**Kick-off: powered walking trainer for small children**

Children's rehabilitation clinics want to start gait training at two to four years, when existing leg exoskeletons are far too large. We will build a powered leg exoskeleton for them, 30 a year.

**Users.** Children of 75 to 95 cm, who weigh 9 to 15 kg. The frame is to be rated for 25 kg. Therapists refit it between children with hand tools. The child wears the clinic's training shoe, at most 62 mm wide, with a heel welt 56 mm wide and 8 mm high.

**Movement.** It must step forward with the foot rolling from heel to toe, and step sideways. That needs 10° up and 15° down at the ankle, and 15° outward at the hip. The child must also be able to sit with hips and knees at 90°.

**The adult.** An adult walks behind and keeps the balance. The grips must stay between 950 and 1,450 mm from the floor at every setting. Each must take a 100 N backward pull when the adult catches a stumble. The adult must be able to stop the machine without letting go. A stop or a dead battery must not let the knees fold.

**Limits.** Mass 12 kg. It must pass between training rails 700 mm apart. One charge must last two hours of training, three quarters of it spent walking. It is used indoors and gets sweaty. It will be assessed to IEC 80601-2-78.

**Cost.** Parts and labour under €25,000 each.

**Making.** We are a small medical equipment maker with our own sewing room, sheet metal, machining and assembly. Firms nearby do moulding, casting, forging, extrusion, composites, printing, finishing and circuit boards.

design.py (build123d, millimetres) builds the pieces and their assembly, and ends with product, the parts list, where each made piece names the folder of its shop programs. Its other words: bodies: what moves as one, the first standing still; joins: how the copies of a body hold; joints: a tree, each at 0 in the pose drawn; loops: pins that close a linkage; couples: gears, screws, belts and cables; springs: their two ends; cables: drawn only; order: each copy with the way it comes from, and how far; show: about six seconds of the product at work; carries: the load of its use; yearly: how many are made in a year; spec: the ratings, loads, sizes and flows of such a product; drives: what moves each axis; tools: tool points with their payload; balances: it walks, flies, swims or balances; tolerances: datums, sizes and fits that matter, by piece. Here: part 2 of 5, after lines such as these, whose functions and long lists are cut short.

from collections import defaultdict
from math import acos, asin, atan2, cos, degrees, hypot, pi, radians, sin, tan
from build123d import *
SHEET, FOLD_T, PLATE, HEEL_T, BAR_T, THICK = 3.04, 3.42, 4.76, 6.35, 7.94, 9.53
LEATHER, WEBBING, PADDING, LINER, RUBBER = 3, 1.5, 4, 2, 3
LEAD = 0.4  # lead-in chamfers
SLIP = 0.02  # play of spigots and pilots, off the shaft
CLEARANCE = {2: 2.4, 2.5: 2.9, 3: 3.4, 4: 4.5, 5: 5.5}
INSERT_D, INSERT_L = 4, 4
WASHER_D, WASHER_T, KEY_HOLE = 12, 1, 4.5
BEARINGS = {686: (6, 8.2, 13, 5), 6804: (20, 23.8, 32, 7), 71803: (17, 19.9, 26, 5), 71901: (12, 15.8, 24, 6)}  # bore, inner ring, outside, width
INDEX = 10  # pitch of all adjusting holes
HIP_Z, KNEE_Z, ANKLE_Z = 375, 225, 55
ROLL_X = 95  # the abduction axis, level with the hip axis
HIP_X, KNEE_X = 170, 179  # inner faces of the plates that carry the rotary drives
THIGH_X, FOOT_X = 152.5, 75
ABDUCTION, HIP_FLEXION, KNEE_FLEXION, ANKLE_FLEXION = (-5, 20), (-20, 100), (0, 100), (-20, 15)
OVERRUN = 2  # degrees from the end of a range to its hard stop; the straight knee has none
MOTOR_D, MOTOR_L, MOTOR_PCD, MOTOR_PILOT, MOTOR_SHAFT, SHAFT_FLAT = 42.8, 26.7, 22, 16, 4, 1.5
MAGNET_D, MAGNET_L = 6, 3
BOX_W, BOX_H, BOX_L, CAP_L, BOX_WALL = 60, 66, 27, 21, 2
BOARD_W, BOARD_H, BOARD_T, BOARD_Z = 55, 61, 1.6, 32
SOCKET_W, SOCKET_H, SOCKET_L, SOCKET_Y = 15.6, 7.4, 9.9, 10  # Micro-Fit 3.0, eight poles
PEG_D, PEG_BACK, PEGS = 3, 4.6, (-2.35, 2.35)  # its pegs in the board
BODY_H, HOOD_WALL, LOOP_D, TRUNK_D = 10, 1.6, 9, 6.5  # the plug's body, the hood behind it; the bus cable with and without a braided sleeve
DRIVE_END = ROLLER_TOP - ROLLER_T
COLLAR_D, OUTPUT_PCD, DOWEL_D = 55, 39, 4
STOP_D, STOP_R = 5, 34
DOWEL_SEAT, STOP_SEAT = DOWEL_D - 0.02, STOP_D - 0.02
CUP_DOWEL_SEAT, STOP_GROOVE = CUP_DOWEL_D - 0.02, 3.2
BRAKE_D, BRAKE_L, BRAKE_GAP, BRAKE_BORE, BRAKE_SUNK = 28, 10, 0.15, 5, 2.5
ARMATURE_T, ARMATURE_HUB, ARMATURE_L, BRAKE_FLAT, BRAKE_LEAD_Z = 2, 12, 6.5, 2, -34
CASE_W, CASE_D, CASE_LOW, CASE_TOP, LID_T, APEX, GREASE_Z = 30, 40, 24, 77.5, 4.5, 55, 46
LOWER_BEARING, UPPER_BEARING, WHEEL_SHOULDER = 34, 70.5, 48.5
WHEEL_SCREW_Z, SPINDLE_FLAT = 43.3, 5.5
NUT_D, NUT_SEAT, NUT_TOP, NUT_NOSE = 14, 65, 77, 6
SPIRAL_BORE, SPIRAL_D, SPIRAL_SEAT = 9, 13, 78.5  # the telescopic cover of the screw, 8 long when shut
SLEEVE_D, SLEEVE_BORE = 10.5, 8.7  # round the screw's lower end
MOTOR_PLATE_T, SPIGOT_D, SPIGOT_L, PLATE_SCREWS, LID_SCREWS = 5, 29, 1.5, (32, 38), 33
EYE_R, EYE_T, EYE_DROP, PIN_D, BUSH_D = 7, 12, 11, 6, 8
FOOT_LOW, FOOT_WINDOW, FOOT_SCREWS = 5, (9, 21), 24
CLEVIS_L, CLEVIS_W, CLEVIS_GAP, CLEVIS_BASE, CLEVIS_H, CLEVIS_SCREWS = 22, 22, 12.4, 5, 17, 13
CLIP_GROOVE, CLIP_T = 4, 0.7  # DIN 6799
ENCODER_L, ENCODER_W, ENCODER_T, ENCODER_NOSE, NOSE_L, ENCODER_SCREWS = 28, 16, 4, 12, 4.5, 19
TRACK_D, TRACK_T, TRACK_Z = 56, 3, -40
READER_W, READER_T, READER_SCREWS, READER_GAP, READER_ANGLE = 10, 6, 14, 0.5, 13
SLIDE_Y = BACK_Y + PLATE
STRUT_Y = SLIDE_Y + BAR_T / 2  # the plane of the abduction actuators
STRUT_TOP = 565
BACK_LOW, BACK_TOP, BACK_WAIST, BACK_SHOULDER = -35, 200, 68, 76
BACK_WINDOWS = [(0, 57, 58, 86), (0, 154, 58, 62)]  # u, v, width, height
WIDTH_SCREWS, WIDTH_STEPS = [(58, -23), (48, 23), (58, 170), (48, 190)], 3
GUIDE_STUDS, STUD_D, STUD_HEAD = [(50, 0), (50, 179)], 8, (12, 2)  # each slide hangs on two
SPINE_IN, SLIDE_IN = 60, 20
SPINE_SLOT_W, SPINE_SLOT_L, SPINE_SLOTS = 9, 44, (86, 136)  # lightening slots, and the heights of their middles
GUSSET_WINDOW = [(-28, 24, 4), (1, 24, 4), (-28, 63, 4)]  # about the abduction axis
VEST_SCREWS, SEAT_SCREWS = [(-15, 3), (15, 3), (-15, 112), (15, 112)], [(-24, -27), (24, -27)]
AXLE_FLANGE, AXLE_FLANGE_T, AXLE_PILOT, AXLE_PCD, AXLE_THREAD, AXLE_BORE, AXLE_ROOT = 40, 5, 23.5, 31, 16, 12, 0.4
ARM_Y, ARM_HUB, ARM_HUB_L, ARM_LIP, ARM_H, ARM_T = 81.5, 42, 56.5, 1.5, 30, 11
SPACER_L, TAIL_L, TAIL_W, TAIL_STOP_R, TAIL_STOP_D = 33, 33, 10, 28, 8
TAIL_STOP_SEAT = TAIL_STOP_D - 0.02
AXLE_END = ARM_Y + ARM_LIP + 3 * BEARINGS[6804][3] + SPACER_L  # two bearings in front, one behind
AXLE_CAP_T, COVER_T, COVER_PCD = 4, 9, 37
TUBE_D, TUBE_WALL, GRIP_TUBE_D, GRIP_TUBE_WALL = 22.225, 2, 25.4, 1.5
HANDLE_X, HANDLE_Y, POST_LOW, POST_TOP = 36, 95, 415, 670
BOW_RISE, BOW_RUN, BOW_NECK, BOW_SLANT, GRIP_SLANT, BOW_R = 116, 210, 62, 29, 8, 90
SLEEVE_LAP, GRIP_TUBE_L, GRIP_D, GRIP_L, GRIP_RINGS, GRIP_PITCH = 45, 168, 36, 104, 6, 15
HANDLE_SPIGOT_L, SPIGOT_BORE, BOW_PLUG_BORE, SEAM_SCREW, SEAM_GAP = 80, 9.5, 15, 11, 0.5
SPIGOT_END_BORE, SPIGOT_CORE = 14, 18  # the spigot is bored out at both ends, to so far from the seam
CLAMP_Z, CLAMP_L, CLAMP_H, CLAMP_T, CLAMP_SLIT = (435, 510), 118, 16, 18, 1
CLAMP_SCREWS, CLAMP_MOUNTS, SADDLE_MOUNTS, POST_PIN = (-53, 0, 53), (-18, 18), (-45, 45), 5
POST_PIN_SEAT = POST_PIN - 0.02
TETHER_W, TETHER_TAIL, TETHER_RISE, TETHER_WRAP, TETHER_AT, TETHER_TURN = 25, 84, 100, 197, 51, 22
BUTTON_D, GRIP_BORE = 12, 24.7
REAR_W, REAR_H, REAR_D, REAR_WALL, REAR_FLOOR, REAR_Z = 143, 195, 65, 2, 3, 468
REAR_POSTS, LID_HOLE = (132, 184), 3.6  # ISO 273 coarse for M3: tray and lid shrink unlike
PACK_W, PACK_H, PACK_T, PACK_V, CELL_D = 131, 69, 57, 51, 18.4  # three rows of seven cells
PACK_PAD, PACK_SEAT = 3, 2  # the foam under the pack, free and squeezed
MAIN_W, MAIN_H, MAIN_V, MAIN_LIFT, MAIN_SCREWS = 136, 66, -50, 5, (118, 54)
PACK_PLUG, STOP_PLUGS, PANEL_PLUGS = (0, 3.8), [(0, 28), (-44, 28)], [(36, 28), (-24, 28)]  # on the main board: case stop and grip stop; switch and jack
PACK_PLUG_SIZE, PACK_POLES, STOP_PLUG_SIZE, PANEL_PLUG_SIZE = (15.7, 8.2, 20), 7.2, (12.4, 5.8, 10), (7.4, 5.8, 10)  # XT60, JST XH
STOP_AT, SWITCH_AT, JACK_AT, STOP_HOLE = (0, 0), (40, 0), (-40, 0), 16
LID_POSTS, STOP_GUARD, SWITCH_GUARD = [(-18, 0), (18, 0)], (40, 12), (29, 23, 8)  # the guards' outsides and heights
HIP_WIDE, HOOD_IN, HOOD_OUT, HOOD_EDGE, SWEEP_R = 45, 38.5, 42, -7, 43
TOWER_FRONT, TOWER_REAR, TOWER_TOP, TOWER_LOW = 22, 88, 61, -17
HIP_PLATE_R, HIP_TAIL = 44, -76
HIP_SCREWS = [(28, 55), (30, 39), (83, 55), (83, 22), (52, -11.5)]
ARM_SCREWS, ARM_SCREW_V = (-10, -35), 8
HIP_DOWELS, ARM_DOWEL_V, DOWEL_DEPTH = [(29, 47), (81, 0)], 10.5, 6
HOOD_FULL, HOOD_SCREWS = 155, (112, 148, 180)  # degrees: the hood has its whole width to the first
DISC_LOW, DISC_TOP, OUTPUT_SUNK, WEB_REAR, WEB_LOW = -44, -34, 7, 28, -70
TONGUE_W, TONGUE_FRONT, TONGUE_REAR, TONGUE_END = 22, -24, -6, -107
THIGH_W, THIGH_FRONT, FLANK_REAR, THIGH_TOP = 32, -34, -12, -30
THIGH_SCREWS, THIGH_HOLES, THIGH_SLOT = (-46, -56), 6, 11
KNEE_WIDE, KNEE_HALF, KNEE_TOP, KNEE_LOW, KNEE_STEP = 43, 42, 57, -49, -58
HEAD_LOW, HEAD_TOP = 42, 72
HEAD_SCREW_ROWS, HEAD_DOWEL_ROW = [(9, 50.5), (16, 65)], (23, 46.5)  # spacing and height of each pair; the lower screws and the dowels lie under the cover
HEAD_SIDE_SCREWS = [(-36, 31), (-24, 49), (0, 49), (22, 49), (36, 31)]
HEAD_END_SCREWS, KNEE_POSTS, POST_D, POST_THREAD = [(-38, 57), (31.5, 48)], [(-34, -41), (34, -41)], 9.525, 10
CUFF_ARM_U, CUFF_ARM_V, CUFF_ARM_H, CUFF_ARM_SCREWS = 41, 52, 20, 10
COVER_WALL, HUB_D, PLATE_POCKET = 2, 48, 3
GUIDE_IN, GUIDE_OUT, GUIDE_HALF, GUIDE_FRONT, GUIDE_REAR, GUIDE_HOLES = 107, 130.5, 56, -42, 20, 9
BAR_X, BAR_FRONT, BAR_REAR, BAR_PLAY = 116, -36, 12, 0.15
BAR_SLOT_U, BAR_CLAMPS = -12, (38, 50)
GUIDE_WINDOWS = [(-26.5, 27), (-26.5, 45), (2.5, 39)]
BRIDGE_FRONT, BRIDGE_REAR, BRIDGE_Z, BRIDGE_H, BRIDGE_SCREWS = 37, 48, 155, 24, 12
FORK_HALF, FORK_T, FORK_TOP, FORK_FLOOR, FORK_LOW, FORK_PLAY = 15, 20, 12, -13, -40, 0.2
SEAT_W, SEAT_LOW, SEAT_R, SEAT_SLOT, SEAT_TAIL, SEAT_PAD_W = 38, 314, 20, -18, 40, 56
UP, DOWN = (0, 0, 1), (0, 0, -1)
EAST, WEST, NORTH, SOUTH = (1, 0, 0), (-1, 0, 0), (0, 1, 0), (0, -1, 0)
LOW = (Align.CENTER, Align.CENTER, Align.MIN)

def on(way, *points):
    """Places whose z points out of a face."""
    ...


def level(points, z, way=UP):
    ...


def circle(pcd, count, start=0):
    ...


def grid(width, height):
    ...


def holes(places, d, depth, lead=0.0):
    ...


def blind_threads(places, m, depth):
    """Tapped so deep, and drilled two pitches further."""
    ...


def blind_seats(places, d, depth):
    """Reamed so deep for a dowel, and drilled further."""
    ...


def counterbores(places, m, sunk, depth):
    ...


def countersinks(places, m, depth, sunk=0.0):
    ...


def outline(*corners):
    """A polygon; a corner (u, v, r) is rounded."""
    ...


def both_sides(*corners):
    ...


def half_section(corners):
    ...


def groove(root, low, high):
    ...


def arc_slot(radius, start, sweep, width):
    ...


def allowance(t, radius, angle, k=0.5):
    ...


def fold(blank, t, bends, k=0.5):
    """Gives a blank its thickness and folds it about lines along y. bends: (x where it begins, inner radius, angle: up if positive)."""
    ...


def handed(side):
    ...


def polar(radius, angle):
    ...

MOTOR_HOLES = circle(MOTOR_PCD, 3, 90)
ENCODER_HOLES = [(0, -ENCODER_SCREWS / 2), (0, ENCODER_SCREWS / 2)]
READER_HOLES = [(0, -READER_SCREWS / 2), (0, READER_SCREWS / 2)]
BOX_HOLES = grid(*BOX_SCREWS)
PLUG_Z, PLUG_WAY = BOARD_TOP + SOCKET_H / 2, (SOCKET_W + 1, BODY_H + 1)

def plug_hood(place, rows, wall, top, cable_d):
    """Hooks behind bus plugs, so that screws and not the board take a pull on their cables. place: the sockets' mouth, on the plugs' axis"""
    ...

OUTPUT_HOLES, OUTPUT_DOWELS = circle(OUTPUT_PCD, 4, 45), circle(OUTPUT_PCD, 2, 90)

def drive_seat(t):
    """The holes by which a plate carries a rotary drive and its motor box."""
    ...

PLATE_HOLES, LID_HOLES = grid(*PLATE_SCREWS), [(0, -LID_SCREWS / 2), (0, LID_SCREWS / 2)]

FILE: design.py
FOOT_HOLES, CLEVIS_HOLES = [(-FOOT_SCREWS / 2, 0), (FOOT_SCREWS / 2, 0)], [(-CLEVIS_SCREWS / 2, 0), (CLEVIS_SCREWS / 2, 0)]
MOTOR_PLATE = Plane((CASE_W / 2, 0, APEX), NORTH, EAST).location
SPINDLE_TOP, NOSE_END = UPPER_BEARING + BEARINGS[71803][3], NUT_SEAT - NUT_NOSE - 1.5
NUT_SPINDLE = [(BEARINGS[71901][0], LOWER_BEARING, LEAD), (BEARINGS[71901][0], WHEEL_SHOULDER), (15, WHEEL_SHOULDER), (15, 63.5), (19.5, 63.5, LEAD), (19.5, UPPER_BEARING), (BEARINGS[71803][0], UPPER_BEARING),
               (BEARINGS[71803][0], SPINDLE_TOP, 0.3), (NUT_D, SPINDLE_TOP, 0.3), (NUT_D, NUT_SEAT), (12, NUT_SEAT), (12, NOSE_END), (11, NOSE_END), (11, NOSE_END - 3), (8.5, NOSE_END - 3), (8.5, LOWER_BEARING)]
GREASE_HOLES = on(SOUTH, (0, -CASE_D / 2, GREASE_Z)) + on(NORTH, (0, CASE_D / 2, GREASE_Z))
LID_GAP = 0.1  # it lets the lid's spigot set the two angular-contact bearings without play
CLIP_Z = -CLEVIS_W - 0.2
CLEVIS_PIN = [(0, CLIP_Z - 2.5), (PIN_D - 0.04, CLIP_Z - 2.5, LEAD), (PIN_D - 0.04, 0), (9, 0), (9, 1.5, LEAD), (0, 1.5)]
CLIP_SLOT = CLIP_T + 0.05
PIN_GROOVE = (CLIP_GROOVE, CLIP_Z - CLIP_SLOT, CLIP_Z)


def case_plan(front):
    return outline((-CASE_W / 2, -CASE_D / 2, 10), (front, -CASE_D / 2, 1.5), (front, CASE_D / 2, 1.5), (-CASE_W / 2, CASE_D / 2, 10))


def make_gear_case():
    with BuildPart() as case:
        extrude(Pos(0, 0, CASE_LOW) * case_plan(CASE_W / 2), CASE_TOP - CASE_LOW)
        top = level([(0, 0)], CASE_TOP)
        holes(top, 9.5, CASE_TOP - CASE_LOW)
        holes(top, 19, CASE_TOP - LOWER_BEARING + 1)
        holes(top, BEARINGS[71901][2], CASE_TOP - LOWER_BEARING)
        holes(top, BEARINGS[71803][2] + SLIP, CASE_TOP - LOWER_BEARING - BEARINGS[71901][3], LEAD)
        holes([MOTOR_PLATE], SPIGOT_D, 8, LEAD)
        blind_threads([MOTOR_PLATE * place for place in level(PLATE_HOLES, 0)], 3, 6.5)
        blind_threads(level(LID_HOLES, CASE_TOP), 3, 6.5)
        blind_threads(level(FOOT_HOLES, CASE_LOW, DOWN), 3, 7)
        holes(GREASE_HOLES, 4, CASE_D / 2)
    return case.part


def make_gear_lid():
    """z as in the case."""
    top = CASE_TOP + LID_T
    with BuildPart() as lid:
        extrude(Pos(0, 0, CASE_TOP + LID_GAP) * case_plan(CASE_W / 2 - 0.3), LID_T - LID_GAP)
        with Locations((0, 0, SPINDLE_TOP)):
            Cylinder((BEARINGS[71803][2] - SLIP) / 2, top - SPINDLE_TOP, align=LOW)
        holes(level([(0, 0)], SPINDLE_TOP, DOWN), 22, NUT_TOP + 0.5 - SPINDLE_TOP)
        holes(level([(0, 0)], top), SPIRAL_D + 0.5, top - SPIRAL_SEAT)
        holes(level([(0, 0)], top), SPIRAL_BORE, LID_T + 1)
        holes(level(LID_HOLES, top), CLEARANCE[3], LID_T)
    return lid.part


def make_motor_plate():
    with BuildPart() as plate:
        with BuildSketch():
            RectangleRounded(BOX_W, BOX_H, 2)
        extrude(amount=MOTOR_PLATE_T)
        with BuildSketch():
            Circle((SPIGOT_D - SLIP) / 2)
        extrude(amount=-SPIGOT_L)
        with BuildSketch(Plane.XY.offset(MOTOR_PLATE_T)):
            with GridLocations(46, 1, 2, 1):
                SlotOverall(28, 9, rotation=90)
            with GridLocations(1, 54, 1, 2):
                SlotOverall(34, 7.5)
        extrude(amount=-PLATE_POCKET, mode=Mode.SUBTRACT)
        holes(level([(0, 0)], MOTOR_PLATE_T), 13, MOTOR_PLATE_T + SPIGOT_L)
        holes(level([(0, 0)], MOTOR_PLATE_T), MOTOR_PILOT, 2, LEAD)
        holes(level(MOTOR_HOLES, MOTOR_PLATE_T), CLEARANCE[3], MOTOR_PLATE_T + SPIGOT_L)
        holes(level(PLATE_HOLES, MOTOR_PLATE_T), CLEARANCE[3], MOTOR_PLATE_T)
        holes(level(BOX_HOLES, MOTOR_PLATE_T), 3, MOTOR_PLATE_T)
    return plate.part


def make_nut_spindle():
    with BuildPart() as spindle:
        revolve(half_section(NUT_SPINDLE))
        with Locations((-SPINDLE_FLAT - 1, 0, WHEEL_SCREW_Z)):
            Box(2, NUT_D, 5, mode=Mode.SUBTRACT)
    return spindle.part


def make_actuator_foot():
    with BuildPart() as foot:
        half, post = CASE_W / 2, CASE_W - FOOT_SCREWS
        with BuildSketch(Plane.XZ):
            add(outline(*both_sides((EYE_R, -EYE_R, EYE_R - 0.01), (EYE_R, FOOT_LOW, 1.7), (half, FOOT_LOW), (half, CASE_LOW))))
            add(outline(*both_sides((half - post, FOOT_WINDOW[0], 1.7), (half - post, FOOT_WINDOW[1], 1.7))), mode=Mode.SUBTRACT)
        extrude(amount=EYE_T / 2, both=True)
        holes(on(SOUTH, (0, -EYE_T / 2, 0)), BUSH_D, EYE_T, 0.3)
        holes(level(FOOT_HOLES, CASE_LOW), CLEARANCE[3], CASE_LOW - FOOT_LOW)
        holes(level([(0, 0)], CASE_LOW), SLEEVE_D + 0.1, CASE_LOW - FOOT_WINDOW[1])
    return foot.part


def make_screw_sleeve():
    """It keeps fingers in the foot's window from under the screw"""
    with BuildPart() as sleeve:
        with BuildSketch():
            Circle(SLEEVE_D / 2)
            Circle(SLEEVE_BORE / 2, mode=Mode.SUBTRACT)
        extrude(amount=CASE_LOW - FOOT_WINDOW[0] - 0.1)
    return sleeve.part


def make_rod_eye():
    with BuildPart() as eye:
        with BuildSketch(Plane.XZ):
            Circle(EYE_R)
            Rectangle(2 * EYE_R, EYE_DROP, align=(Align.CENTER, Align.MAX))
        extrude(amount=EYE_T / 2, both=True)
        holes(on(SOUTH, (0, -EYE_T / 2, 0)), BUSH_D, EYE_T, 0.3)
        holes(level([(0, 0)], -EYE_DROP, DOWN), 5, EYE_DROP)
    return eye.part


def make_clevis():
    """It stands on z = -CLEVIS_H, with its pin along y."""
    with BuildPart() as clevis:
        with BuildSketch(Plane.XZ):
            add(outline(*both_sides((CLEVIS_L / 2, -CLEVIS_H), (CLEVIS_L / 2, CLEVIS_BASE - CLEVIS_H), (4.5, 6, 5))))
        extrude(amount=CLEVIS_W / 2, both=True)
        with Locations((0, 0, CLEVIS_BASE - CLEVIS_H)):
            Box(CLEVIS_L, CLEVIS_GAP, 2 * CLEVIS_H, align=LOW, mode=Mode.SUBTRACT)
        holes(on(SOUTH, (0, -CLEVIS_W / 2, 0)), PIN_D, CLEVIS_W, 0.3)
        holes(level(CLEVIS_HOLES, CLEVIS_BASE - CLEVIS_H), CLEARANCE[4], CLEVIS_BASE)
    return clevis.part


def make_clevis_pin():
    with BuildPart() as pin:
        revolve(half_section(CLEVIS_PIN))
        groove(*PIN_GROOVE)
    return pin.part


# ======== Pelvis

WIDTH_HOLES = [(side * u, v) for side in (1, -1) for u, v in WIDTH_SCREWS]
SADDLE_HOLES = [(u, z - HIP_Z) for z in CLAMP_Z for u in SADDLE_MOUNTS]
STUD_HOLES, STUD_L = [(side * u, v) for side in (1, -1) for u, v in GUIDE_STUDS], BAR_T + 0.15
GUIDE_STUD = [(4, 0), (STUD_D - 0.1, 0, LEAD), (STUD_D - 0.1, STUD_L), (STUD_HEAD[0], STUD_L), (STUD_HEAD[0], STUD_L + STUD_HEAD[1], LEAD), (4, STUD_L + STUD_HEAD[1])]
AXLE_HOLES = circle(AXLE_PCD, 4, 45)
TAIL_ANGLE = degrees(asin((TAIL_W + TAIL_STOP_D) / 2 / TAIL_STOP_R))
ROLL_STOPS = [polar(TAIL_STOP_R, 180 + ABDUCTION[1] + OVERRUN + TAIL_ANGLE), polar(TAIL_STOP_R, 180 + ABDUCTION[0] - OVERRUN - TAIL_ANGLE)]
AXLE_SHOULDER, AXLE_L = ARM_Y + ARM_LIP - SLIDE_Y, AXLE_END - SLIDE_Y
COVER_HOLES = circle(COVER_PCD, 4, 45)
AXLE_HOLLOW = AXLE_L - AXLE_THREAD - 5
ROLL_AXLE = [(AXLE_BORE, -AXLE_FLANGE_T), (AXLE_FLANGE, -AXLE_FLANGE_T, LEAD), (AXLE_FLANGE, 0), (AXLE_PILOT - SLIP, 0), (AXLE_PILOT - SLIP, AXLE_SHOULDER, LEAD), (BEARINGS[6804][0], AXLE_SHOULDER),
             (BEARINGS[6804][0], AXLE_L, LEAD), (10, AXLE_L), (10, AXLE_L - AXLE_THREAD), (8.5, AXLE_L - AXLE_THREAD), (8.5, AXLE_HOLLOW), (AXLE_BORE, AXLE_HOLLOW)]
AXLE_CAP = [(0, -13.5), (10, -13.5, 1), (10, 0), (23.4, 0), (23.4, AXLE_CAP_T, LEAD), (MAGNET_D + 0.1, AXLE_CAP_T), (MAGNET_D + 0.1, AXLE_CAP_T - MAGNET_L), (0, AXLE_CAP_T - MAGNET_L)]
CAP_RELIEF = (7.7, -3, 0)
HUB_BORE = 28.5  # clears the bearings' inner rings
BEARING_SPACER = [(HUB_BORE, 0), (BEARINGS[6804][2] - 0.1, 0, LEAD), (BEARINGS[6804][2] - 0.1, SPACER_L, LEAD), (HUB_BORE, SPACER_L)]
ROLL_COVER = [(HUB_BORE, -1), (BEARINGS[6804][2] - 2 * SLIP, -1, 0.3), (BEARINGS[6804][2] - 2 * SLIP, 0), (ARM_HUB, 0), (ARM_HUB, COVER_T, LEAD), (ENCODER_NOSE + 0.2, COVER_T, LEAD), (ENCODER_NOSE + 0.2, 4), (HUB_BORE, 4)]


def make_back_plate():
    with BuildPart() as plate:
        with BuildSketch():
            add(outline(*both_sides((BACK_WAIST, BACK_LOW, 8), (BACK_WAIST, 70, 30), (BACK_SHOULDER, 110, 30), (BACK_SHOULDER, BACK_TOP, 22))))
            for u, v, width, height in BACK_WINDOWS:
                with Locations((u, v)):
                    RectangleRounded(width, height, 14, mode=Mode.SUBTRACT)
            with Locations((0, SEAT_SLOT)):  # for the seat strap's tail
                RectangleRounded(SEAT_W + 4, PLATE, 2, align=(Align.CENTER, Align.MIN), mode=Mode.SUBTRACT)
        extrude(amount=PLATE)
        countersinks(level(WIDTH_HOLES + SADDLE_HOLES, PLATE), 5, PLATE)
        countersinks(level(STUD_HOLES, PLATE), 4, PLATE)
        holes(level(VEST_SCREWS + SEAT_SCREWS, PLATE), 4, PLATE)
    return plate.part


def make_width_slide():
    """About the abduction axis. It slides on two studs, and its rows of holes set the hips' width."""
    edge, spine, inner, top = -CLEVIS_H, SPINE_IN - ROLL_X, SLIDE_IN - ROLL_X, STRUT_TOP - HIP_Z + CLEVIS_L / 2
    travel = (WIDTH_STEPS - 1) * INDEX
    with BuildPart() as slide:
        with BuildSketch():
            add(outline((inner, 0, 10), (inner + 11, -32, 4), (-25, -32, 20), (22, -22, 18), (22, 10, 20), (edge, 62, 20), (edge, top), (inner, top, 4), (inner, 162, 4), (spine, 162, 7), (spine, 32, 7), (inner, 32, 4)))
            with Locations(*[(u - ROLL_X - travel / 2, v) for u, v in GUIDE_STUDS]):
                SlotCenterToCenter(travel, STUD_D, mode=Mode.SUBTRACT)
            with Locations(*[((spine + edge) / 2, v) for v in SPINE_SLOTS]):
                SlotOverall(SPINE_SLOT_L, SPINE_SLOT_W, rotation=90, mode=Mode.SUBTRACT)
            add(outline(*GUSSET_WINDOW), mode=Mode.SUBTRACT)
        extrude(amount=BAR_T / 2, both=True)
        holes(level([(0, 0)], BAR_T / 2), AXLE_PILOT, BAR_T)
        holes(level(AXLE_HOLES, BAR_T / 2), 4, BAR_T)
        holes(level(ROLL_STOPS, BAR_T / 2), TAIL_STOP_SEAT, BAR_T)
        holes(level([(u - ROLL_X - k * INDEX, v) for u, v in WIDTH_SCREWS for k in range(WIDTH_STEPS)], BAR_T / 2), 5, BAR_T)
        blind_threads(on(EAST, *[(edge, STRUT_TOP - HIP_Z + v, 0) for v, _ in CLEVIS_HOLES]), 4, 8.5)
    return slide.part


def make_guide_stud():
    with BuildPart() as stud:
        revolve(half_section(GUIDE_STUD))
    return stud.part


def make_roll_axle():
    with BuildPart() as axle:
        revolve(half_section(ROLL_AXLE))
        fillet(axle.edges().filter_by(GeomType.CIRCLE).filter_by_position(Axis.Z, AXLE_SHOULDER, AXLE_SHOULDER + 0.01).sort_by(SortBy.RADIUS)[0], AXLE_ROOT)
        holes(level(AXLE_HOLES, 0), CLEARANCE[4], AXLE_FLANGE_T)
    return axle.part


def make_axle_cap():
    with BuildPart() as cap:
        revolve(half_section(AXLE_CAP))
        groove(*CAP_RELIEF)
        holes(level(circle(15, 2), AXLE_CAP_T), 2.6, AXLE_CAP_T)  # for a pin spanner
    return cap.part


def make_bearing_spacer():
    with BuildPart() as spacer:
        revolve(half_section(BEARING_SPACER))
    return spacer.part


def make_roll_cover():
    with BuildPart() as cover:
        revolve(half_section(ROLL_COVER))
        holes(level(COVER_HOLES, COVER_T), CLEARANCE[2.5], COVER_T)
        holes(level(ENCODER_HOLES, COVER_T), 2.5, COVER_T)
    return cover.part


ARM_FRONT = TOWER_REAR - ARM_Y
ARM_HOLES = [(ROLL_X - HIP_X - z, v) for z in ARM_SCREWS for v in (-ARM_SCREW_V, ARM_SCREW_V)]
ARM_DOWELS = [(ROLL_X - HIP_X - sum(ARM_SCREWS) / 2, v) for v in (-ARM_DOWEL_V, ARM_DOWEL_V)]


def make_roll_arm():
    """z runs backward from the hub's front face, u inward."""
    reach = ROLL_X - HIP_X
    with BuildPart() as arm:
        with BuildSketch():
            Circle(ARM_HUB / 2)
        extrude(amount=ARM_HUB_L)
        with BuildSketch() as tail:
            Circle(ARM_HUB / 2)
            add(outline((0, -TAIL_W / 2), (TAIL_L, -TAIL_W / 2, 2), (TAIL_L, TAIL_W / 2, 2), (0, TAIL_W / 2)))
            fillet(tail.vertices().filter_by(lambda v: 15 < v.X < ARM_HUB / 2 - 0.1), 6.5)
        extrude(amount=ARM_FRONT + ARM_T)
        with BuildSketch(Plane.XY.offset(ARM_FRONT)) as bar:
            Circle(ARM_HUB / 2)
            add(outline((0, -ARM_H / 2), (0, ARM_H / 2), (reach, ARM_H / 2, 3), (reach, -ARM_H / 2, 3)))
            fillet(bar.vertices().filter_by(lambda v: -ARM_HUB / 2 < v.X < -5), 8)
        extrude(amount=ARM_T)
        holes(level([(0, 0)], ARM_HUB_L), HUB_BORE, ARM_HUB_L)
        holes(level([(0, 0)], ARM_HUB_L), BEARINGS[6804][2], ARM_HUB_L - ARM_LIP, LEAD)
        holes(level(ARM_HOLES, ARM_FRONT + ARM_T), CLEARANCE[5], ARM_T)
        holes(level(ARM_DOWELS, ARM_FRONT + ARM_T), DOWEL_D + SLIP, ARM_T)
        holes(level([(reach - sum(ARM_SCREWS) / 2, 0), (-29.5, 0)], ARM_FRONT + ARM_T), 12, ARM_T)
        blind_threads(level(COVER_HOLES, ARM_HUB_L), 2.5, 8)
    return arm.part


# ======== Handles and rear case

SADDLE_T = HANDLE_Y - SLIDE_Y
SEAM = HANDLE_SPIGOT_L / 2
POST_SCREWS = [place for way in (SOUTH, NORTH, WEST, EAST) for place in on(way, Vector(way) * TUBE_D / 2 + (0, 0, -SEAM_SCREW))]
POST_PINS = on(SOUTH, (0, -TUBE_D / 2, CLAMP_Z[0] - POST_TOP))  # it keeps the handle from twisting; a hole in the upper clamp would weaken the tube where it bends most
BOW_SCREWS = on(WEST, (-TUBE_D / 2, 0, SEAM_SCREW)) + on(EAST, (TUBE_D / 2, 0, SEAM_SCREW))
GRIP_SCREWS = on(SOUTH, (0, -GRIP_TUBE_D / 2, SEAM_SCREW)) + on(NORTH, (0, GRIP_TUBE_D / 2, SEAM_SCREW))
BOW_KNEE = Vector(0, 0, BOW_RISE) + Vector(sin(radians(BOW_SLANT)), 0, cos(radians(BOW_SLANT))) * BOW_RUN
GRIP_SEAM = Pos(BOW_KNEE) * Rot(0, GRIP_SLANT, 0) * Pos(0, 0, BOW_NECK)
SPIGOT_FIT = TUBE_D - 2 * TUBE_WALL - 0.25
HANDLE_SPIGOT = [(SPIGOT_END_BORE, -SEAM), (SPIGOT_FIT, -SEAM, 1), (SPIGOT_FIT, -SEAM_GAP), (TUBE_D - 0.6, -SEAM_GAP), (TUBE_D - 0.6, SEAM_GAP), (SPIGOT_FIT, SEAM_GAP),
                 (SPIGOT_FIT, SEAM, 1), (SPIGOT_END_BORE, SEAM), (SPIGOT_END_BORE, SPIGOT_CORE), (SPIGOT_BORE, SPIGOT_CORE), (SPIGOT_BORE, -SPIGOT_CORE), (SPIGOT_END_BORE, -SPIGOT_CORE)]
BOW_PLUG = [(SPIGOT_BORE, SEAM_SCREW - 7), (SPIGOT_FIT, SEAM_SCREW - 7, 1), (SPIGOT_FIT, SLEEVE_LAP), (TUBE_D - 0.6, SLEEVE_LAP), (TUBE_D - 0.6, SLEEVE_LAP + 1.5, LEAD),
            (BOW_PLUG_BORE, SLEEVE_LAP + 1.5), (BOW_PLUG_BORE, SEAM_SCREW + 5), (SPIGOT_BORE, SEAM_SCREW + 5)]
BAND_BENDS, TETHER_BENDS = [(0, GRIP_TUBE_D / 2, 358)], [(0, GRIP_TUBE_D / 2 + WEBBING, TETHER_WRAP)]
REAR_MOUNTS = [(u, z - REAR_Z) for z in CLAMP_Z for u in CLAMP_MOUNTS]
MAIN_HOLES = grid(*MAIN_SCREWS)
MAIN_POSTS = [(u, v + MAIN_V) for u, v in MAIN_HOLES]
MAIN_Z = REAR_FLOOR + MAIN_LIFT
BUTTON_WAY = (-HANDLE_X, -89)
CLAMP_KEYS = [(u, z - REAR_Z) for z in CLAMP_Z for u in CLAMP_SCREWS]  # the ways to the handles' clamp screws
MAIN_KEYS = [(u, v - MAIN_V) for u, v in CLAMP_KEYS if v < 0]
MAIN_TOP, LID_TOP = MAIN_Z + BOARD_T, REAR_D + REAR_WALL
MAIN_SOCKETS = [Pos(0, MAIN_V, MAIN_TOP) * Rot(0, 0, turn) * Pos(MAIN_W / 2, 0, 0) for turn in (0, 180)]


def clamp_half(t):
    """Half of a handle clamp, t from the tubes' axes to its back."""
    with BuildSketch() as half:
        add(outline(*both_sides((CLAMP_L / 2, -t, 2), (CLAMP_L / 2, -CLAMP_SLIT / 2))))
        with GridLocations(2 * HANDLE_X, 1, 2, 1):
            Circle(TUBE_D / 2, mode=Mode.SUBTRACT)
    return half.sketch


def make_handle_saddle():
    with BuildPart() as saddle:
        extrude(clamp_half(SADDLE_T), CLAMP_H / 2, both=True)
        blind_threads(on(NORTH, *[(u, -CLAMP_SLIT / 2, 0) for u in CLAMP_SCREWS]), 4, 10)
        blind_threads(on(SOUTH, *[(u, -SADDLE_T, 0) for u in SADDLE_MOUNTS]), 5, 9)
        holes(on(SOUTH, *[(u * HANDLE_X, -SADDLE_T, 0) for u in (-1, 1)]), POST_PIN_SEAT, SADDLE_T, 0.3)
        holes(level([(u * 13, -SADDLE_T / 2) for u in (-1, 1)], CLAMP_H / 2), 15, CLAMP_H)
    return saddle.part


def make_handle_cap():
    with BuildPart() as cap:
        extrude(clamp_half(CLAMP_T), CLAMP_H / 2, both=True)
        counterbores(on(SOUTH, *[(u, -CLAMP_T, 0) for u in CLAMP_SCREWS]), 4, 4.5, CLAMP_T)
        blind_threads(on(SOUTH, *[(u, -CLAMP_T, 0) for u in CLAMP_MOUNTS]), 4, 9)
        holes(level([(u / 2, -CLAMP_T / 2) for u in CLAMP_MOUNTS], CLAMP_H / 2), 8, CLAMP_H)
    return cap.part


def make_handle_post():
    """z from the seam."""
    with BuildPart() as post:
        with BuildSketch(Plane.XY.offset(-SEAM_GAP)):
            Circle(TUBE_D / 2)
            Circle(TUBE_D / 2 - TUBE_WALL, mode=Mode.SUBTRACT)
        extrude(amount=POST_LOW - POST_TOP)
        holes(POST_SCREWS, CLEARANCE[4], TUBE_D / 2)
        holes(POST_PINS, POST_PIN + 0.1, TUBE_D / 2)
    return post.part


def make_handle_spigot():
    with BuildPart() as spigot:
        revolve(half_section(HANDLE_SPIGOT))
        holes(POST_SCREWS + BOW_SCREWS, 4, TUBE_D / 2)
    return spigot.part


def make_handle_bow():
    with BuildPart() as bow:
        with BuildLine() as path:
            FilletPolyline((0, 0, SEAM_GAP), (0, 0, BOW_RISE), BOW_KNEE, (GRIP_SEAM * Pos(0, 0, SLEEVE_LAP)).position, radius=BOW_R)
        with BuildSketch(Plane.XY.offset(SEAM_GAP)):
            Circle(TUBE_D / 2)
            Circle(TUBE_D / 2 - TUBE_WALL, mode=Mode.SUBTRACT)
        sweep(path=path.line)
        holes(BOW_SCREWS, CLEARANCE[4], TUBE_D / 2)
        holes([GRIP_SEAM * place for place in GRIP_SCREWS], CLEARANCE[3], GRIP_TUBE_D / 2)
    return bow.part


def make_bow_plug():
    """It gives the grip's screws their thread."""
    with BuildPart() as plug:
        revolve(half_section(BOW_PLUG))
        holes(GRIP_SCREWS, 3, GRIP_TUBE_D / 2)
    return plug.part


def make_grip_tube():
    with BuildPart() as tube:
        with BuildSketch():
            Circle(GRIP_TUBE_D / 2)
            Circle(GRIP_TUBE_D / 2 - GRIP_TUBE_WALL, mode=Mode.SUBTRACT)
        extrude(amount=GRIP_TUBE_L)
        holes(GRIP_SCREWS, CLEARANCE[3], GRIP_TUBE_D / 2)
    return tube.part


def make_post_plug():
    with BuildPart() as plug:
        revolve(half_section([(4, -2), (TUBE_D, -2, 0.8), (TUBE_D, 0), (SPIGOT_FIT, 0), (SPIGOT_FIT, 8, 0.8), (14, 8), (14, 0), (4, 0)]))
    return plug.part


def make_grip_plug(button=False):
    fit = GRIP_TUBE_D - 2 * GRIP_TUBE_WALL - 0.2
    with BuildPart() as plug:
        revolve(half_section([(0, 2), (0, -2), (17, -2), (17, -12), (fit, -12, 0.8), (fit, 0), (GRIP_TUBE_D + 2, 0), (GRIP_TUBE_D + 2, 2, 0.8)]))
        if button:
            holes(level([(0, 0)], 2), BUTTON_D + 0.3, 4)
    return plug.part


def tether_band_blank():
    length = allowance(WEBBING, *BAND_BENDS[0][1:])
    return outline((0, -TETHER_W / 2), (length, -TETHER_W / 2), (length, TETHER_W / 2), (0, TETHER_W / 2))


def make_tether_band():
    with BuildPart() as band:
        section = Plane.YZ * outline((-TETHER_W / 2, 0), (TETHER_W / 2, 0), (TETHER_W / 2, WEBBING), (-TETHER_W / 2, WEBBING))
        revolve(section, Axis((0, 0, WEBBING + GRIP_TUBE_D / 2), SOUTH), BAND_BENDS[0][2])
    return band.part


def tether_blank():
    wrap, half = allowance(WEBBING, *TETHER_BENDS[0][1:]), TETHER_W / 2
    tail = [(0, -half), (8, -half), (TETHER_TAIL, TETHER_RISE), (TETHER_TAIL - 38, TETHER_RISE), (15, 38), (15, half), (0, half)]
    return outline(*[(wrap + u, v) for u, v in tail[1:-1]], *[(-u, v) for u, v in tail[-2:0:-1]])


def make_tether():
    with BuildPart() as tether:
        fold(tether_blank(), WEBBING, TETHER_BENDS)
    return tether.part


def make_case_tray():
    inside = REAR_W - 2 * REAR_WALL
    with BuildPart() as tray:
        with BuildSketch():
            RectangleRounded(REAR_W, REAR_H, 6)
        extrude(amount=REAR_D)
        with BuildSketch(Plane.XY.offset(REAR_FLOOR)):
            RectangleRounded(inside, REAR_H - 2 * REAR_WALL, 3)
            with Locations(*grid(*REAR_POSTS)):
                Circle(4.5, mode=Mode.SUBTRACT)
        extrude(amount=REAR_D, mode=Mode.SUBTRACT)
        with Locations((0, PACK_V, REAR_FLOOR)), GridLocations(80, PACK_H + 2.4, 2, 2):
            Box(24, 2, 20, align=LOW)
        with Locations((0, PACK_V, REAR_FLOOR)), GridLocations((inside + PACK_W) / 2 + 1, 40, 2, 2):
            Box((inside - PACK_W) / 2 + 0.6, 2, 30, align=LOW)
        with Locations(*level(MAIN_POSTS, REAR_FLOOR)):
            Cylinder(4, MAIN_LIFT, align=LOW)
        holes(level(MAIN_POSTS, MAIN_Z), INSERT_D, INSERT_L + 2)
        holes(level(grid(*REAR_POSTS), REAR_D), INSERT_D, INSERT_L + 3)
        countersinks(level(REAR_MOUNTS, REAR_FLOOR), 4, REAR_FLOOR)
        holes(level(CLAMP_KEYS, REAR_FLOOR), KEY_HOLE, REAR_FLOOR)
        with Locations(*level(LID_POSTS, REAR_FLOOR)):  # they take a blow on the stop button
            Cylinder(3.5, REAR_D - REAR_FLOOR, align=LOW)
        with Locations(BUTTON_WAY):
            Box(STOP_PLUG_SIZE[0] + 2, STOP_PLUG_SIZE[1] + 2, REAR_FLOOR, align=LOW, mode=Mode.SUBTRACT)
        with BuildSketch(Plane.YZ):
            with Locations((MAIN_V, MAIN_Z + BOARD_T + SOCKET_H / 2)):
                RectangleRounded(*PLUG_WAY, 2)
        extrude(amount=REAR_W, both=True, mode=Mode.SUBTRACT)
    return tray.part

def make_case_lid():
    with BuildPart() as lid:
        with BuildSketch():
            RectangleRounded(REAR_W, REAR_H, 6)
        extrude(amount=REAR_WALL)
        chamfer(lid.edges().group_by(Axis.Z)[-1], 1)
        with Locations((0, PACK_V, 0)), GridLocations(1, 40, 1, 2):  # ribs that hold the pack
            Box(110, 2, REAR_D - REAR_FLOOR - PACK_SEAT - PACK_T, align=(Align.CENTER, Align.CENTER, Align.MAX))
        with GridLocations(REAR_W - 2 * REAR_WALL - 2.6, 1, 2, 1):
            Box(2, REAR_H - 40, 2.5, align=(Align.CENTER, Align.CENTER, Align.MAX))
        with Locations((0, MAIN_V - 10, 0)), GridLocations(1, 44, 1, 2):
            Box(110, 2, 4, align=(Align.CENTER, Align.CENTER, Align.MAX))
        with BuildSketch(Plane.XY.offset(REAR_WALL)):  # a collar that stiffens the lid and guards the stop button's sides; the head stands 6 mm above it, so a knee can still press it
            with Locations(STOP_AT):
                Circle(STOP_GUARD[0] / 2)
                Circle(STOP_GUARD[0] / 2 - REAR_WALL, mode=Mode.SUBTRACT)
        extrude(amount=STOP_GUARD[1])
        with BuildSketch(Plane.XY.offset(REAR_WALL)):  # the switch lies sunk in a fence
            with Locations(SWITCH_AT):
                RectangleRounded(*SWITCH_GUARD[:2], 3)
                Rectangle(SWITCH_GUARD[0] - 2 * REAR_WALL, SWITCH_GUARD[1] - 2 * REAR_WALL, mode=Mode.SUBTRACT)
        extrude(amount=SWITCH_GUARD[2])
        for socket in MAIN_SOCKETS:
            mouth = Pos(0, 0, SOCKET_H / 2 - REAR_D) * socket
            wall, top = (REAR_W - MAIN_W) / 2 + 0.5, REAR_WALL - 0.4 - mouth.position.Z
            plug_hood(mouth, [0], wall, top, TRUNK_D)
            with Locations(mouth * Pos(wall, 0, top)):
                Box(4, PLUG_WAY[0] + 2 * HOOD_WALL, HOOD_WALL, align=(Align.CENTER, Align.CENTER, Align.MAX))
        holes(level(grid(*REAR_POSTS), REAR_WALL), LID_HOLE, REAR_WALL)
        holes(level([STOP_AT], REAR_WALL), STOP_HOLE + 0.3, REAR_WALL)
        holes(level([JACK_AT], REAR_WALL), 8.3, REAR_WALL)
        with BuildSketch():
            with Locations(SWITCH_AT):
                Rectangle(19, 12.7)
            with Locations((0, MAIN_V - 10)), GridLocations(8, 1, 11, 1):
                SlotOverall(30, 2.5, rotation=90)
        extrude(amount=REAR_WALL, mode=Mode.SUBTRACT)
    return lid.part


def make_pack_pad():
    with BuildPart() as pad:
        with BuildSketch():
            RectangleRounded(PACK_W - 32, PACK_H - 4, 4)
            with Locations(*[(u, CLAMP_Z[1] - REAR_Z - PACK_V) for u in (0, *CLAMP_MOUNTS)]):  # the ways to the screws under it
                Circle(5, mode=Mode.SUBTRACT)
        extrude(amount=PACK_PAD)
    return pad.part


def make_main_board():
    with BuildPart() as board:
        Box(MAIN_W, MAIN_H, BOARD_T, align=LOW)
        holes(level(MAIN_HOLES, BOARD_T), 3.2, BOARD_T)
        holes(level([(way * (MAIN_W / 2 - PEG_BACK), v) for way in (-1, 1) for v in PEGS], BOARD_T), PEG_D, BOARD_T)
        holes(level([(PACK_PLUG[0], PACK_PLUG[1] + way * PACK_POLES / 2) for way in (-1, 1)], BOARD_T), 4.5, BOARD_T)
        holes(level(MAIN_KEYS, BOARD_T), KEY_HOLE, BOARD_T)
    return board.part


# ======== Hip housing and thigh

LUG_Z = -HIP_WIDE / 2
THIGH_Z = THIGH_X - HIP_X
HOOD_LOW, TONGUE_FIT = DISC_TOP + 0.7, TONGUE_W - 0.1
TONGUE_HOLES = on(WEST, *[(TONGUE_FRONT, THIGH_SCREWS[0] - k * INDEX, THIGH_Z) for k in range(THIGH_HOLES)])
HOOD_HOLES = [polar((HOOD_IN + HOOD_OUT) / 2, angle) for angle in HOOD_SCREWS]  # the last one only on the outer side


def hip_outline():
    with BuildSketch() as plate:
        add(outline((TOWER_FRONT - 2, TOWER_TOP, 5), (TOWER_FRONT - 2, HIP_PLATE_R, 6), (-HIP_PLATE_R, HIP_PLATE_R, HIP_PLATE_R), (-HIP_PLATE_R, -18, 40), (-22, HIP_TAIL, 14),
                    (16, HIP_TAIL, 14), (44, TOWER_LOW - 3, 12), (TOWER_REAR, TOWER_LOW, 3), (TOWER_REAR, TOWER_TOP, 3)))
        add(outline((47, -3, 6), (75, -3, 6), (75, 52, 6), (38, 52, 6), (40, 30, 10)), mode=Mode.SUBTRACT)
    return plate.sketch


def stop_slot(start, end):
    """The track of a stop pin, from one hard stop to the other."""
    return arc_slot(STOP_R, start, end - start, STOP_D + 0.6)


def make_hip_outer_plate():
    with BuildPart() as plate:
        extrude(hip_outline(), PLATE / 2, both=True)
        drive_seat(PLATE)
        holes(level(HIP_SCREWS, PLATE / 2), CLEARANCE[4], PLATE)
        holes(level(HOOD_HOLES, PLATE / 2), CLEARANCE[2], PLATE)
        holes(level(HIP_DOWELS, PLATE / 2), DOWEL_D + SLIP, PLATE)
    return plate.part


def make_hip_inner_plate(side):
    """z from the face that lies on the block. The stop pin's groove is blind, so that no finger gets into it."""
    with BuildPart() as plate:
        extrude(hip_outline(), PLATE, dir=DOWN)
        with BuildSketch():
            Circle(27.5)
            add(arc_slot(25, -35, 170, 22))
            Circle(14, mode=Mode.SUBTRACT)
            add(outline((-30, -41, 4), (28, -41, 4), (14, -71, 10), (-19, -71, 10)))
            add(stop_slot(270 - HIP_FLEXION[1] - OVERRUN, 270 - HIP_FLEXION[0] + OVERRUN))
        extrude(amount=-STOP_GROOVE, mode=Mode.SUBTRACT)
        holes(level(HIP_SCREWS, 0), CLEARANCE[4], PLATE)
        holes(level(HOOD_HOLES[:-1], 0), CLEARANCE[2], PLATE)
        holes(level(HIP_DOWELS, 0), DOWEL_D + SLIP, PLATE, 0.3)
        holes(level([(0, 0)], 0), ENCODER_NOSE + 0.2, PLATE)
        holes(level(ENCODER_HOLES, 0), 2.5, PLATE)
        handed(side)
    return plate.part


def tower_pocket():
    return outline((58, -13, 6.5), (74, -13, 6.5), (74, 24, 10), (83, 34, 7), (83, 43, 7), (70, 57, 10), (34, 57, 7), (35, 26, 12), (42, 12, 30), (44, -4, 7), (56, -6))


def make_hip_block(side):
    """The tower between the hip plates, and the hood over the drive."""
    with BuildPart() as block:
        with BuildSketch() as profile:
            Circle(HOOD_OUT)
            add(outline((-50, HOOD_EDGE), (-50, -50), (50, -50), (50, TOWER_LOW), (0, TOWER_LOW), (0, HOOD_EDGE)), mode=Mode.SUBTRACT)
            add(outline((TOWER_FRONT, TOWER_LOW), (TOWER_REAR, TOWER_LOW, 2), (TOWER_REAR, TOWER_TOP, 2), (TOWER_FRONT, TOWER_TOP, 4)))
            fillet(profile.vertices().sort_by_distance((TOWER_FRONT, 36, 0))[0], 7)
            Circle(HOOD_IN, mode=Mode.SUBTRACT)
            add(tower_pocket(), mode=Mode.SUBTRACT)
        extrude(amount=-HIP_WIDE)
        with BuildSketch(Plane.XY.offset(-HIP_WIDE)):  # room for the thigh arm's web
            add(outline((0, 0), polar(60, HOOD_FULL), (-60, -50), (58, -50), (36, -5)))
        extrude(amount=HIP_WIDE + HOOD_LOW, mode=Mode.SUBTRACT)
        blind_threads(level(HIP_SCREWS, 0) + level(HIP_SCREWS, -HIP_WIDE, DOWN), 4, 8.5)
        blind_threads(level(HOOD_HOLES, 0) + level(HOOD_HOLES[:-1], -HIP_WIDE, DOWN), 2, 6.5)
        blind_seats(level(HIP_DOWELS, 0) + level(HIP_DOWELS, -HIP_WIDE, DOWN), DOWEL_SEAT, DOWEL_DEPTH)
        blind_seats(on(EAST, *[(TOWER_REAR, v, ROLL_X - HIP_X - u) for u, v in ARM_DOWELS]), DOWEL_SEAT, DOWEL_DEPTH)
        blind_threads(on(EAST, *[(TOWER_REAR, v, ROLL_X - HIP_X - u) for u, v in ARM_HOLES]), 5, 10.5)
        blind_threads(on(NORTH, *[(STRUT_Y, TOWER_TOP, LUG_Z + z) for z, _ in CLEVIS_HOLES]), 4, 8.5)
        handed(side)
    return block.part


def make_thigh_arm(side):
    tongue_low, tongue_top = THIGH_Z - TONGUE_FIT / 2, THIGH_Z + TONGUE_FIT / 2
    flank = [(6, WEB_LOW, 8), (WEB_REAR, -26), (WEB_REAR, 0)]
    with BuildPart() as arm:
        with BuildSketch(Plane.XY.offset(DISC_LOW)):
            Circle(WEB_REAR)
            add(outline((0, 0), polar(WEB_REAR, 215), (TONGUE_REAR, -37, 5), (TONGUE_REAR, WEB_LOW), *flank))
        extrude(amount=tongue_low - DISC_LOW)
        with BuildSketch(Plane.XY.offset(tongue_low)):
            add(outline((TONGUE_FRONT, 0), (TONGUE_FRONT, TONGUE_END, 2), (TONGUE_REAR, TONGUE_END, 2), (TONGUE_REAR, WEB_LOW, 6.5), *flank))
        extrude(amount=tongue_top - tongue_low)
        with Locations((0, 0, DISC_TOP)):
            Cylinder(SWEEP_R, HIP_WIDE, align=LOW, mode=Mode.SUBTRACT)
            Cylinder(COLLAR_D / 2 - 0.5, DRIVE_END - DISC_TOP, align=LOW)
        holes(level([(0, 0)], DRIVE_END), 24, 10)
        holes(level([(4, -53)], tongue_top), 12, tongue_top - DISC_LOW)
        counterbores(level(OUTPUT_HOLES, DISC_LOW, DOWN), 5, OUTPUT_SUNK, DRIVE_END - DISC_LOW)
        holes(level(OUTPUT_DOWELS, DRIVE_END), DOWEL_D + SLIP, DRIVE_END - DISC_LOW, 0.3)
        holes(level([(0, -STOP_R)], DISC_LOW, DOWN), STOP_SEAT, DISC_TOP - DISC_LOW, 0.3)
        holes(level([(0, 0)], DISC_LOW, DOWN), MAGNET_D + 0.1, MAGNET_L)
        blind_threads(TONGUE_HOLES, 5, 12.5)
        handed(side)
    return arm.part


HEAD_FRONT_HOLES = [(way * spacing / 2, v) for way in (-1, 1) for spacing, v in HEAD_SCREW_ROWS]
HEAD_DOWELS = [(way * HEAD_DOWEL_ROW[0] / 2, HEAD_DOWEL_ROW[1]) for way in (-1, 1)]  # they carry the side loads from the knee into the thigh
SLOT_FLOOR = THIGH_FRONT + 5


def make_thigh_slide():
    """About the hip axis at the shortest setting, with z from the thigh's middle."""
    low = KNEE_Z - HIP_Z + HEAD_LOW
    with BuildPart() as slide:
        with BuildSketch():
            add(outline((THIGH_FRONT, THIGH_TOP, 1.5), (THIGH_FRONT, low), (FLANK_REAR, low), (FLANK_REAR, THIGH_TOP)))
            Circle(SWEEP_R + 0.5, mode=Mode.SUBTRACT)
        extrude(amount=THIGH_W / 2, both=True)
        with Locations((TONGUE_FRONT, 0, 0)):
            Box(THIGH_W, -3 * low, TONGUE_W, align=(Align.MIN, Align.CENTER, Align.CENTER), mode=Mode.SUBTRACT)
        with BuildSketch(Plane.YZ.offset(THIGH_FRONT)):
            with Locations((THIGH_SCREWS[1] + 20, 0)):
                SlotCenterToCenter(40, THIGH_SLOT)
        extrude(amount=SLOT_FLOOR - THIGH_FRONT, mode=Mode.SUBTRACT)
        wall = TONGUE_FRONT - THIGH_FRONT
        holes(on(WEST, *[(THIGH_FRONT, v, 0) for v in THIGH_SCREWS]), CLEARANCE[5], wall)
        holes(on(WEST, *[(THIGH_FRONT, KNEE_Z - HIP_Z + v, z) for z, v in HEAD_FRONT_HOLES]), 4, wall)
        blind_seats(on(WEST, *[(THIGH_FRONT, KNEE_Z - HIP_Z + v, z) for z, v in HEAD_DOWELS]), DOWEL_SEAT, DOWEL_DEPTH)
    return slide.part


# ======== Knee

KNEE_THIGH_Z = THIGH_X - KNEE_X
HEAD_SIDE = KNEE_THIGH_Z + THIGH_W / 2 + 0.1
HEAD_FRONT_SCREWS, HEAD_FRONT_DOWELS = (on(WEST, *[(-KNEE_HALF, v, KNEE_THIGH_Z + z) for z, v in points]) for points in (HEAD_FRONT_HOLES, HEAD_DOWELS))
HEAD_WALL = KNEE_HALF + THIGH_FRONT
KNEE_POST = [(0, 0), (POST_D, 0, LEAD), (POST_D, KNEE_WIDE, LEAD), (0, KNEE_WIDE)]
HUB_END = GUIDE_OUT - KNEE_X
KNEE_HUB = [(BRAKE_D + 1, HUB_END), (HUB_D, HUB_END, LEAD), (HUB_D, TRACK_Z + TRACK_T), (COLLAR_D, TRACK_Z + TRACK_T), (COLLAR_D, DRIVE_END, LEAD), (BRAKE_D + 1, DRIVE_END)]
BRAKE_WAY = 14  # where the brake's lead leaves the cover
LEAD_HOLE, GROMMET_D, GROMMET_L = on(WEST, (-COLLAR_D / 2, 0, BRAKE_LEAD_Z))[0], 5, 12  # and where it leaves the hub
READER_R = (TRACK_D + READER_W) / 2 + READER_GAP
KNEE_READER = Rot(0, 0, READER_ANGLE) * Pos(READER_R, 0, -KNEE_WIDE)
CUFF_ARM_HOLES = [(CUFF_ARM_U, CUFF_ARM_V + way * CUFF_ARM_SCREWS / 2) for way in (-1, 1)]


def make_knee_head(side):
    with BuildPart() as head:
        with BuildSketch():
            add(outline((-KNEE_HALF, 25, 2), (KNEE_HALF, 25, 2), (KNEE_HALF, KNEE_TOP), (THIGH_FRONT, KNEE_TOP, 7), (THIGH_FRONT, HEAD_TOP), (-KNEE_HALF, HEAD_TOP, 2)))
            Circle(HOOD_IN + 0.5, mode=Mode.SUBTRACT)
        extrude(amount=HEAD_SIDE)
        with BuildSketch():
            add(outline((-KNEE_HALF, HEAD_LOW), (THIGH_FRONT, HEAD_LOW), (THIGH_FRONT, HEAD_TOP), (-KNEE_HALF, HEAD_TOP, 2)))
            add(outline((27, HEAD_LOW - 1, 3), (KNEE_HALF, HEAD_LOW - 1), (KNEE_HALF, KNEE_TOP), (27, KNEE_TOP)))
        extrude(amount=-KNEE_WIDE)
        holes(level(HEAD_SIDE_SCREWS, 0), 4, -HEAD_SIDE)
        blind_threads(level(HEAD_END_SCREWS, -KNEE_WIDE, DOWN), 4, 8.5)
        counterbores(HEAD_FRONT_SCREWS, 4, 4, HEAD_WALL)
        holes(HEAD_FRONT_DOWELS, DOWEL_D + SLIP, HEAD_WALL, 0.3)
        handed(side)
    return head.part


def make_knee_outer_plate():
    with BuildPart() as plate:
        extrude(outline(*both_sides((KNEE_HALF, KNEE_LOW, 3), (KNEE_HALF, KNEE_TOP, 3))), PLATE / 2, both=True)
        drive_seat(PLATE)
        holes(level(HEAD_SIDE_SCREWS + KNEE_POSTS, PLATE / 2), CLEARANCE[4], PLATE)
    return plate.part


def make_knee_inner_plate(side):
    with BuildPart() as plate:
        with BuildSketch():
            add(outline((-KNEE_HALF - 2, KNEE_STEP, 3), (KNEE_HALF + 2, KNEE_STEP, 3), (KNEE_HALF + 2, 30, 10), (48, 40, 10), (48, 63, 4), (33, 63, 4), (26, KNEE_TOP + 2, 5),
                        (-26, KNEE_TOP + 2, 5), (-30, 65, 3), (-KNEE_HALF - 2, 65, 3)))
            Circle(HUB_D / 2 + 1, mode=Mode.SUBTRACT)
            add(stop_slot(180 + KNEE_FLEXION[0], 180 + KNEE_FLEXION[1] + OVERRUN), mode=Mode.SUBTRACT)
        extrude(amount=PLATE)
        with BuildSketch(Plane.XY.offset(PLATE)):
            add(outline((-39, 12, 4), (-29, 12, 4), (-15, 29, 20), (15, 29, 20), (25, 22, 4), (39, 22, 4), (39, 38, 4), (24, 41, 4), (22, 54, 4), (-29, 54, 4), (-39, 46, 4)))
            add(outline((-26, -53, 4), (26, -53, 4), (26, -33, 4), (39, -32, 4), (39, -7, 4), (30, -7, 4), (15, -27, 4), (15, -41, 4), (-26, -41, 4)))
        extrude(amount=-PLATE_POCKET, mode=Mode.SUBTRACT)
        countersinks(level(HEAD_END_SCREWS + KNEE_POSTS, 0, DOWN), 4, PLATE)
        countersinks(level(CUFF_ARM_HOLES, PLATE), 4, PLATE)
        holes([Pos(0, 0, KNEE_WIDE + PLATE) * KNEE_READER * place for place in level(READER_HOLES, 0)], 2.5, PLATE)
        handed(side)
    return plate.part


def make_knee_post():
    with BuildPart() as post:
        revolve(half_section(KNEE_POST))
        blind_threads(level([(0, 0)], KNEE_WIDE) + level([(0, 0)], 0, DOWN), 4, POST_THREAD)
    return post.part


def make_knee_cover(side):
    """A band round the knee drive, shut in between the plates by its eyes."""
    half, step = KNEE_HALF + 0.3, -20

    def band(low):
        with BuildSketch() as wall:
            add(outline((-half - COVER_WALL, KNEE_TOP), (-half - COVER_WALL, low - COVER_WALL, 3), (half + COVER_WALL, low - COVER_WALL, 3), (half + COVER_WALL, KNEE_TOP + 0.3 + COVER_WALL, 3),
                        (-3, KNEE_TOP + 0.3 + COVER_WALL), (-3, KNEE_TOP + 0.3), (half, KNEE_TOP + 0.3), (half, low), (-half, low), (-half, KNEE_TOP)))
        return wall.sketch

    with BuildPart() as cover:
        extrude(Pos(0, 0, step) * band(KNEE_LOW - 0.3), PLATE - step)
        extrude(Pos(0, 0, step) * band(KNEE_STEP), 0.2 - KNEE_WIDE - step)
        with Locations((0, KNEE_STEP - COVER_WALL + 3, step - COVER_WALL)):
            Box(2 * half + 1, KNEE_LOW - KNEE_STEP - 1.3, COVER_WALL, align=(Align.CENTER, Align.MIN, Align.MIN))
        with Locations((0, KNEE_STEP - 0.5, step - COVER_WALL)):
            Box(2 * half + 1, 2, COVER_WALL, align=(Align.CENTER, Align.MIN, Align.MIN))
        with BuildSketch(Plane.XY.offset(-0.2)):
            for u, v in KNEE_POSTS:
                with Locations((u * 1.05, v - 1.7)):
                    RectangleRounded(16, 16, 3)
                with Locations((u, v)):
                    Circle(POST_D / 2 + 0.25, mode=Mode.SUBTRACT)
        extrude(amount=0.4 - KNEE_WIDE)
        holes(on(EAST, (half + COVER_WALL, 0, -KNEE_WIDE + 6)), 6, COVER_WALL)
        holes(on(SOUTH, (BRAKE_WAY, KNEE_STEP - COVER_WALL, -KNEE_WIDE + 6)), 6, COVER_WALL)
        handed(side)
    return cover.part


def make_knee_hub():
    with BuildPart() as hub:
        revolve(half_section(KNEE_HUB))
        holes(level(OUTPUT_HOLES, DRIVE_END), CLEARANCE[5], DRIVE_END - HUB_END)
        holes(level(OUTPUT_DOWELS, DRIVE_END), DOWEL_D + SLIP, DRIVE_END - HUB_END, 0.3)
        holes([LEAD_HOLE], GROMMET_D, COLLAR_D / 2)
    return hub.part


# ======== Shank

WEB_T = GUIDE_OUT - BAR_X - BAR_T
BAR_Z = -WEB_T - BAR_T / 2
GUIDE_INDEX = on(WEST, *[(GUIDE_FRONT, (k - (GUIDE_HOLES - 1) / 2) * INDEX, BAR_Z) for k in range(GUIDE_HOLES)])
SHANK = KNEE_Z - ANKLE_Z
BAR_SLOT = SHANK - BAR_CLAMPS[1], SHANK - BAR_CLAMPS[0] + (GUIDE_HOLES - 1) * INDEX  # long enough for all the guide's holes
BRIDGE_U, BRIDGE_L = (BRIDGE_FRONT + BRIDGE_REAR) / 2, 2 * (BAR_X - FOOT_X)
BRIDGE_HOLES = [(BRIDGE_U, BRIDGE_Z - ANKLE_Z + v * BRIDGE_SCREWS / 2) for v in (-1, 1)]
STRAP_PLATE_U = 4


def make_shank_guide():
    """z from the face that lies on the knee hub. Its row of holes sets the shank's length."""
    with BuildPart() as guide:
        extrude(outline((GUIDE_FRONT, -GUIDE_HALF, 1.5), (GUIDE_REAR, -GUIDE_HALF, 4), (GUIDE_REAR, GUIDE_HALF, 4), (GUIDE_FRONT, GUIDE_HALF, 1.5)), GUIDE_IN - GUIDE_OUT)
        with BuildSketch(Plane.XY.offset(-WEB_T)):
            add(outline((BAR_FRONT, -60), (BAR_REAR, -60), (BAR_REAR, 60), (BAR_FRONT, 60)))
        extrude(amount=GUIDE_IN - GUIDE_OUT, mode=Mode.SUBTRACT)
        with BuildSketch(Plane.XY.offset(-WEB_T - BAR_T)):
            add(outline((0, -60), (30, -60), (30, 60), (0, 60)))
        extrude(amount=GUIDE_IN - GUIDE_OUT, mode=Mode.SUBTRACT)
        with BuildSketch(Plane.XY.offset(-WEB_T)):
            Rectangle(2 * GUIDE_REAR, 44)
        extrude(amount=-BAR_T, mode=Mode.SUBTRACT)
        with Locations((BAR_FRONT + 6.2, 0, -WEB_T)):  # room for the stop pin's reamer
            Cylinder(7, GUIDE_OUT - GUIDE_IN, align=(Align.CENTER, Align.CENTER, Align.MAX), mode=Mode.SUBTRACT)
        countersinks(level(OUTPUT_HOLES, -WEB_T, DOWN), 5, WEB_T)
        holes(level(OUTPUT_DOWELS, 0), DOWEL_D + SLIP, WEB_T, 0.3)
        holes(level([(-STOP_R, 0)], 0), STOP_SEAT, WEB_T, 0.3)
        holes(level([(BAR_SLOT_U, v * way) for v in BAR_CLAMPS for way in (-1, 1)], 0), 5, WEB_T)
        holes(level([(u, v * way) for u, v in GUIDE_WINDOWS for way in (-1, 1)], 0), 15, WEB_T)
        holes(GUIDE_INDEX, CLEARANCE[4], BAR_FRONT - GUIDE_FRONT)
    return guide.part


def bar_end():
    """The lower corners of both shank bars. Each flat lands on the fork's floor at its hard stop."""
    up, down = radians(ANKLE_FLEXION[1] + OVERRUN), radians(OVERRUN - ANKLE_FLEXION[0])
    r, half = -FORK_FLOOR / cos((up + down) / 2), FORK_HALF - 1
    return [(-half, (half * sin(up) + FORK_FLOOR) / cos(up), 1), (r * sin((down - up) / 2), -r * cos((down - up) / 2), 16), (half, (half * sin(down) + FORK_FLOOR) / cos(down), 1)]


def bar_ear():
    top = BRIDGE_Z - ANKLE_Z + BRIDGE_H / 2
    return [(FORK_HALF - 1, 58, 20), (BRIDGE_REAR + 2, top - BRIDGE_H, 6), (BRIDGE_REAR + 2, top, 4)], top
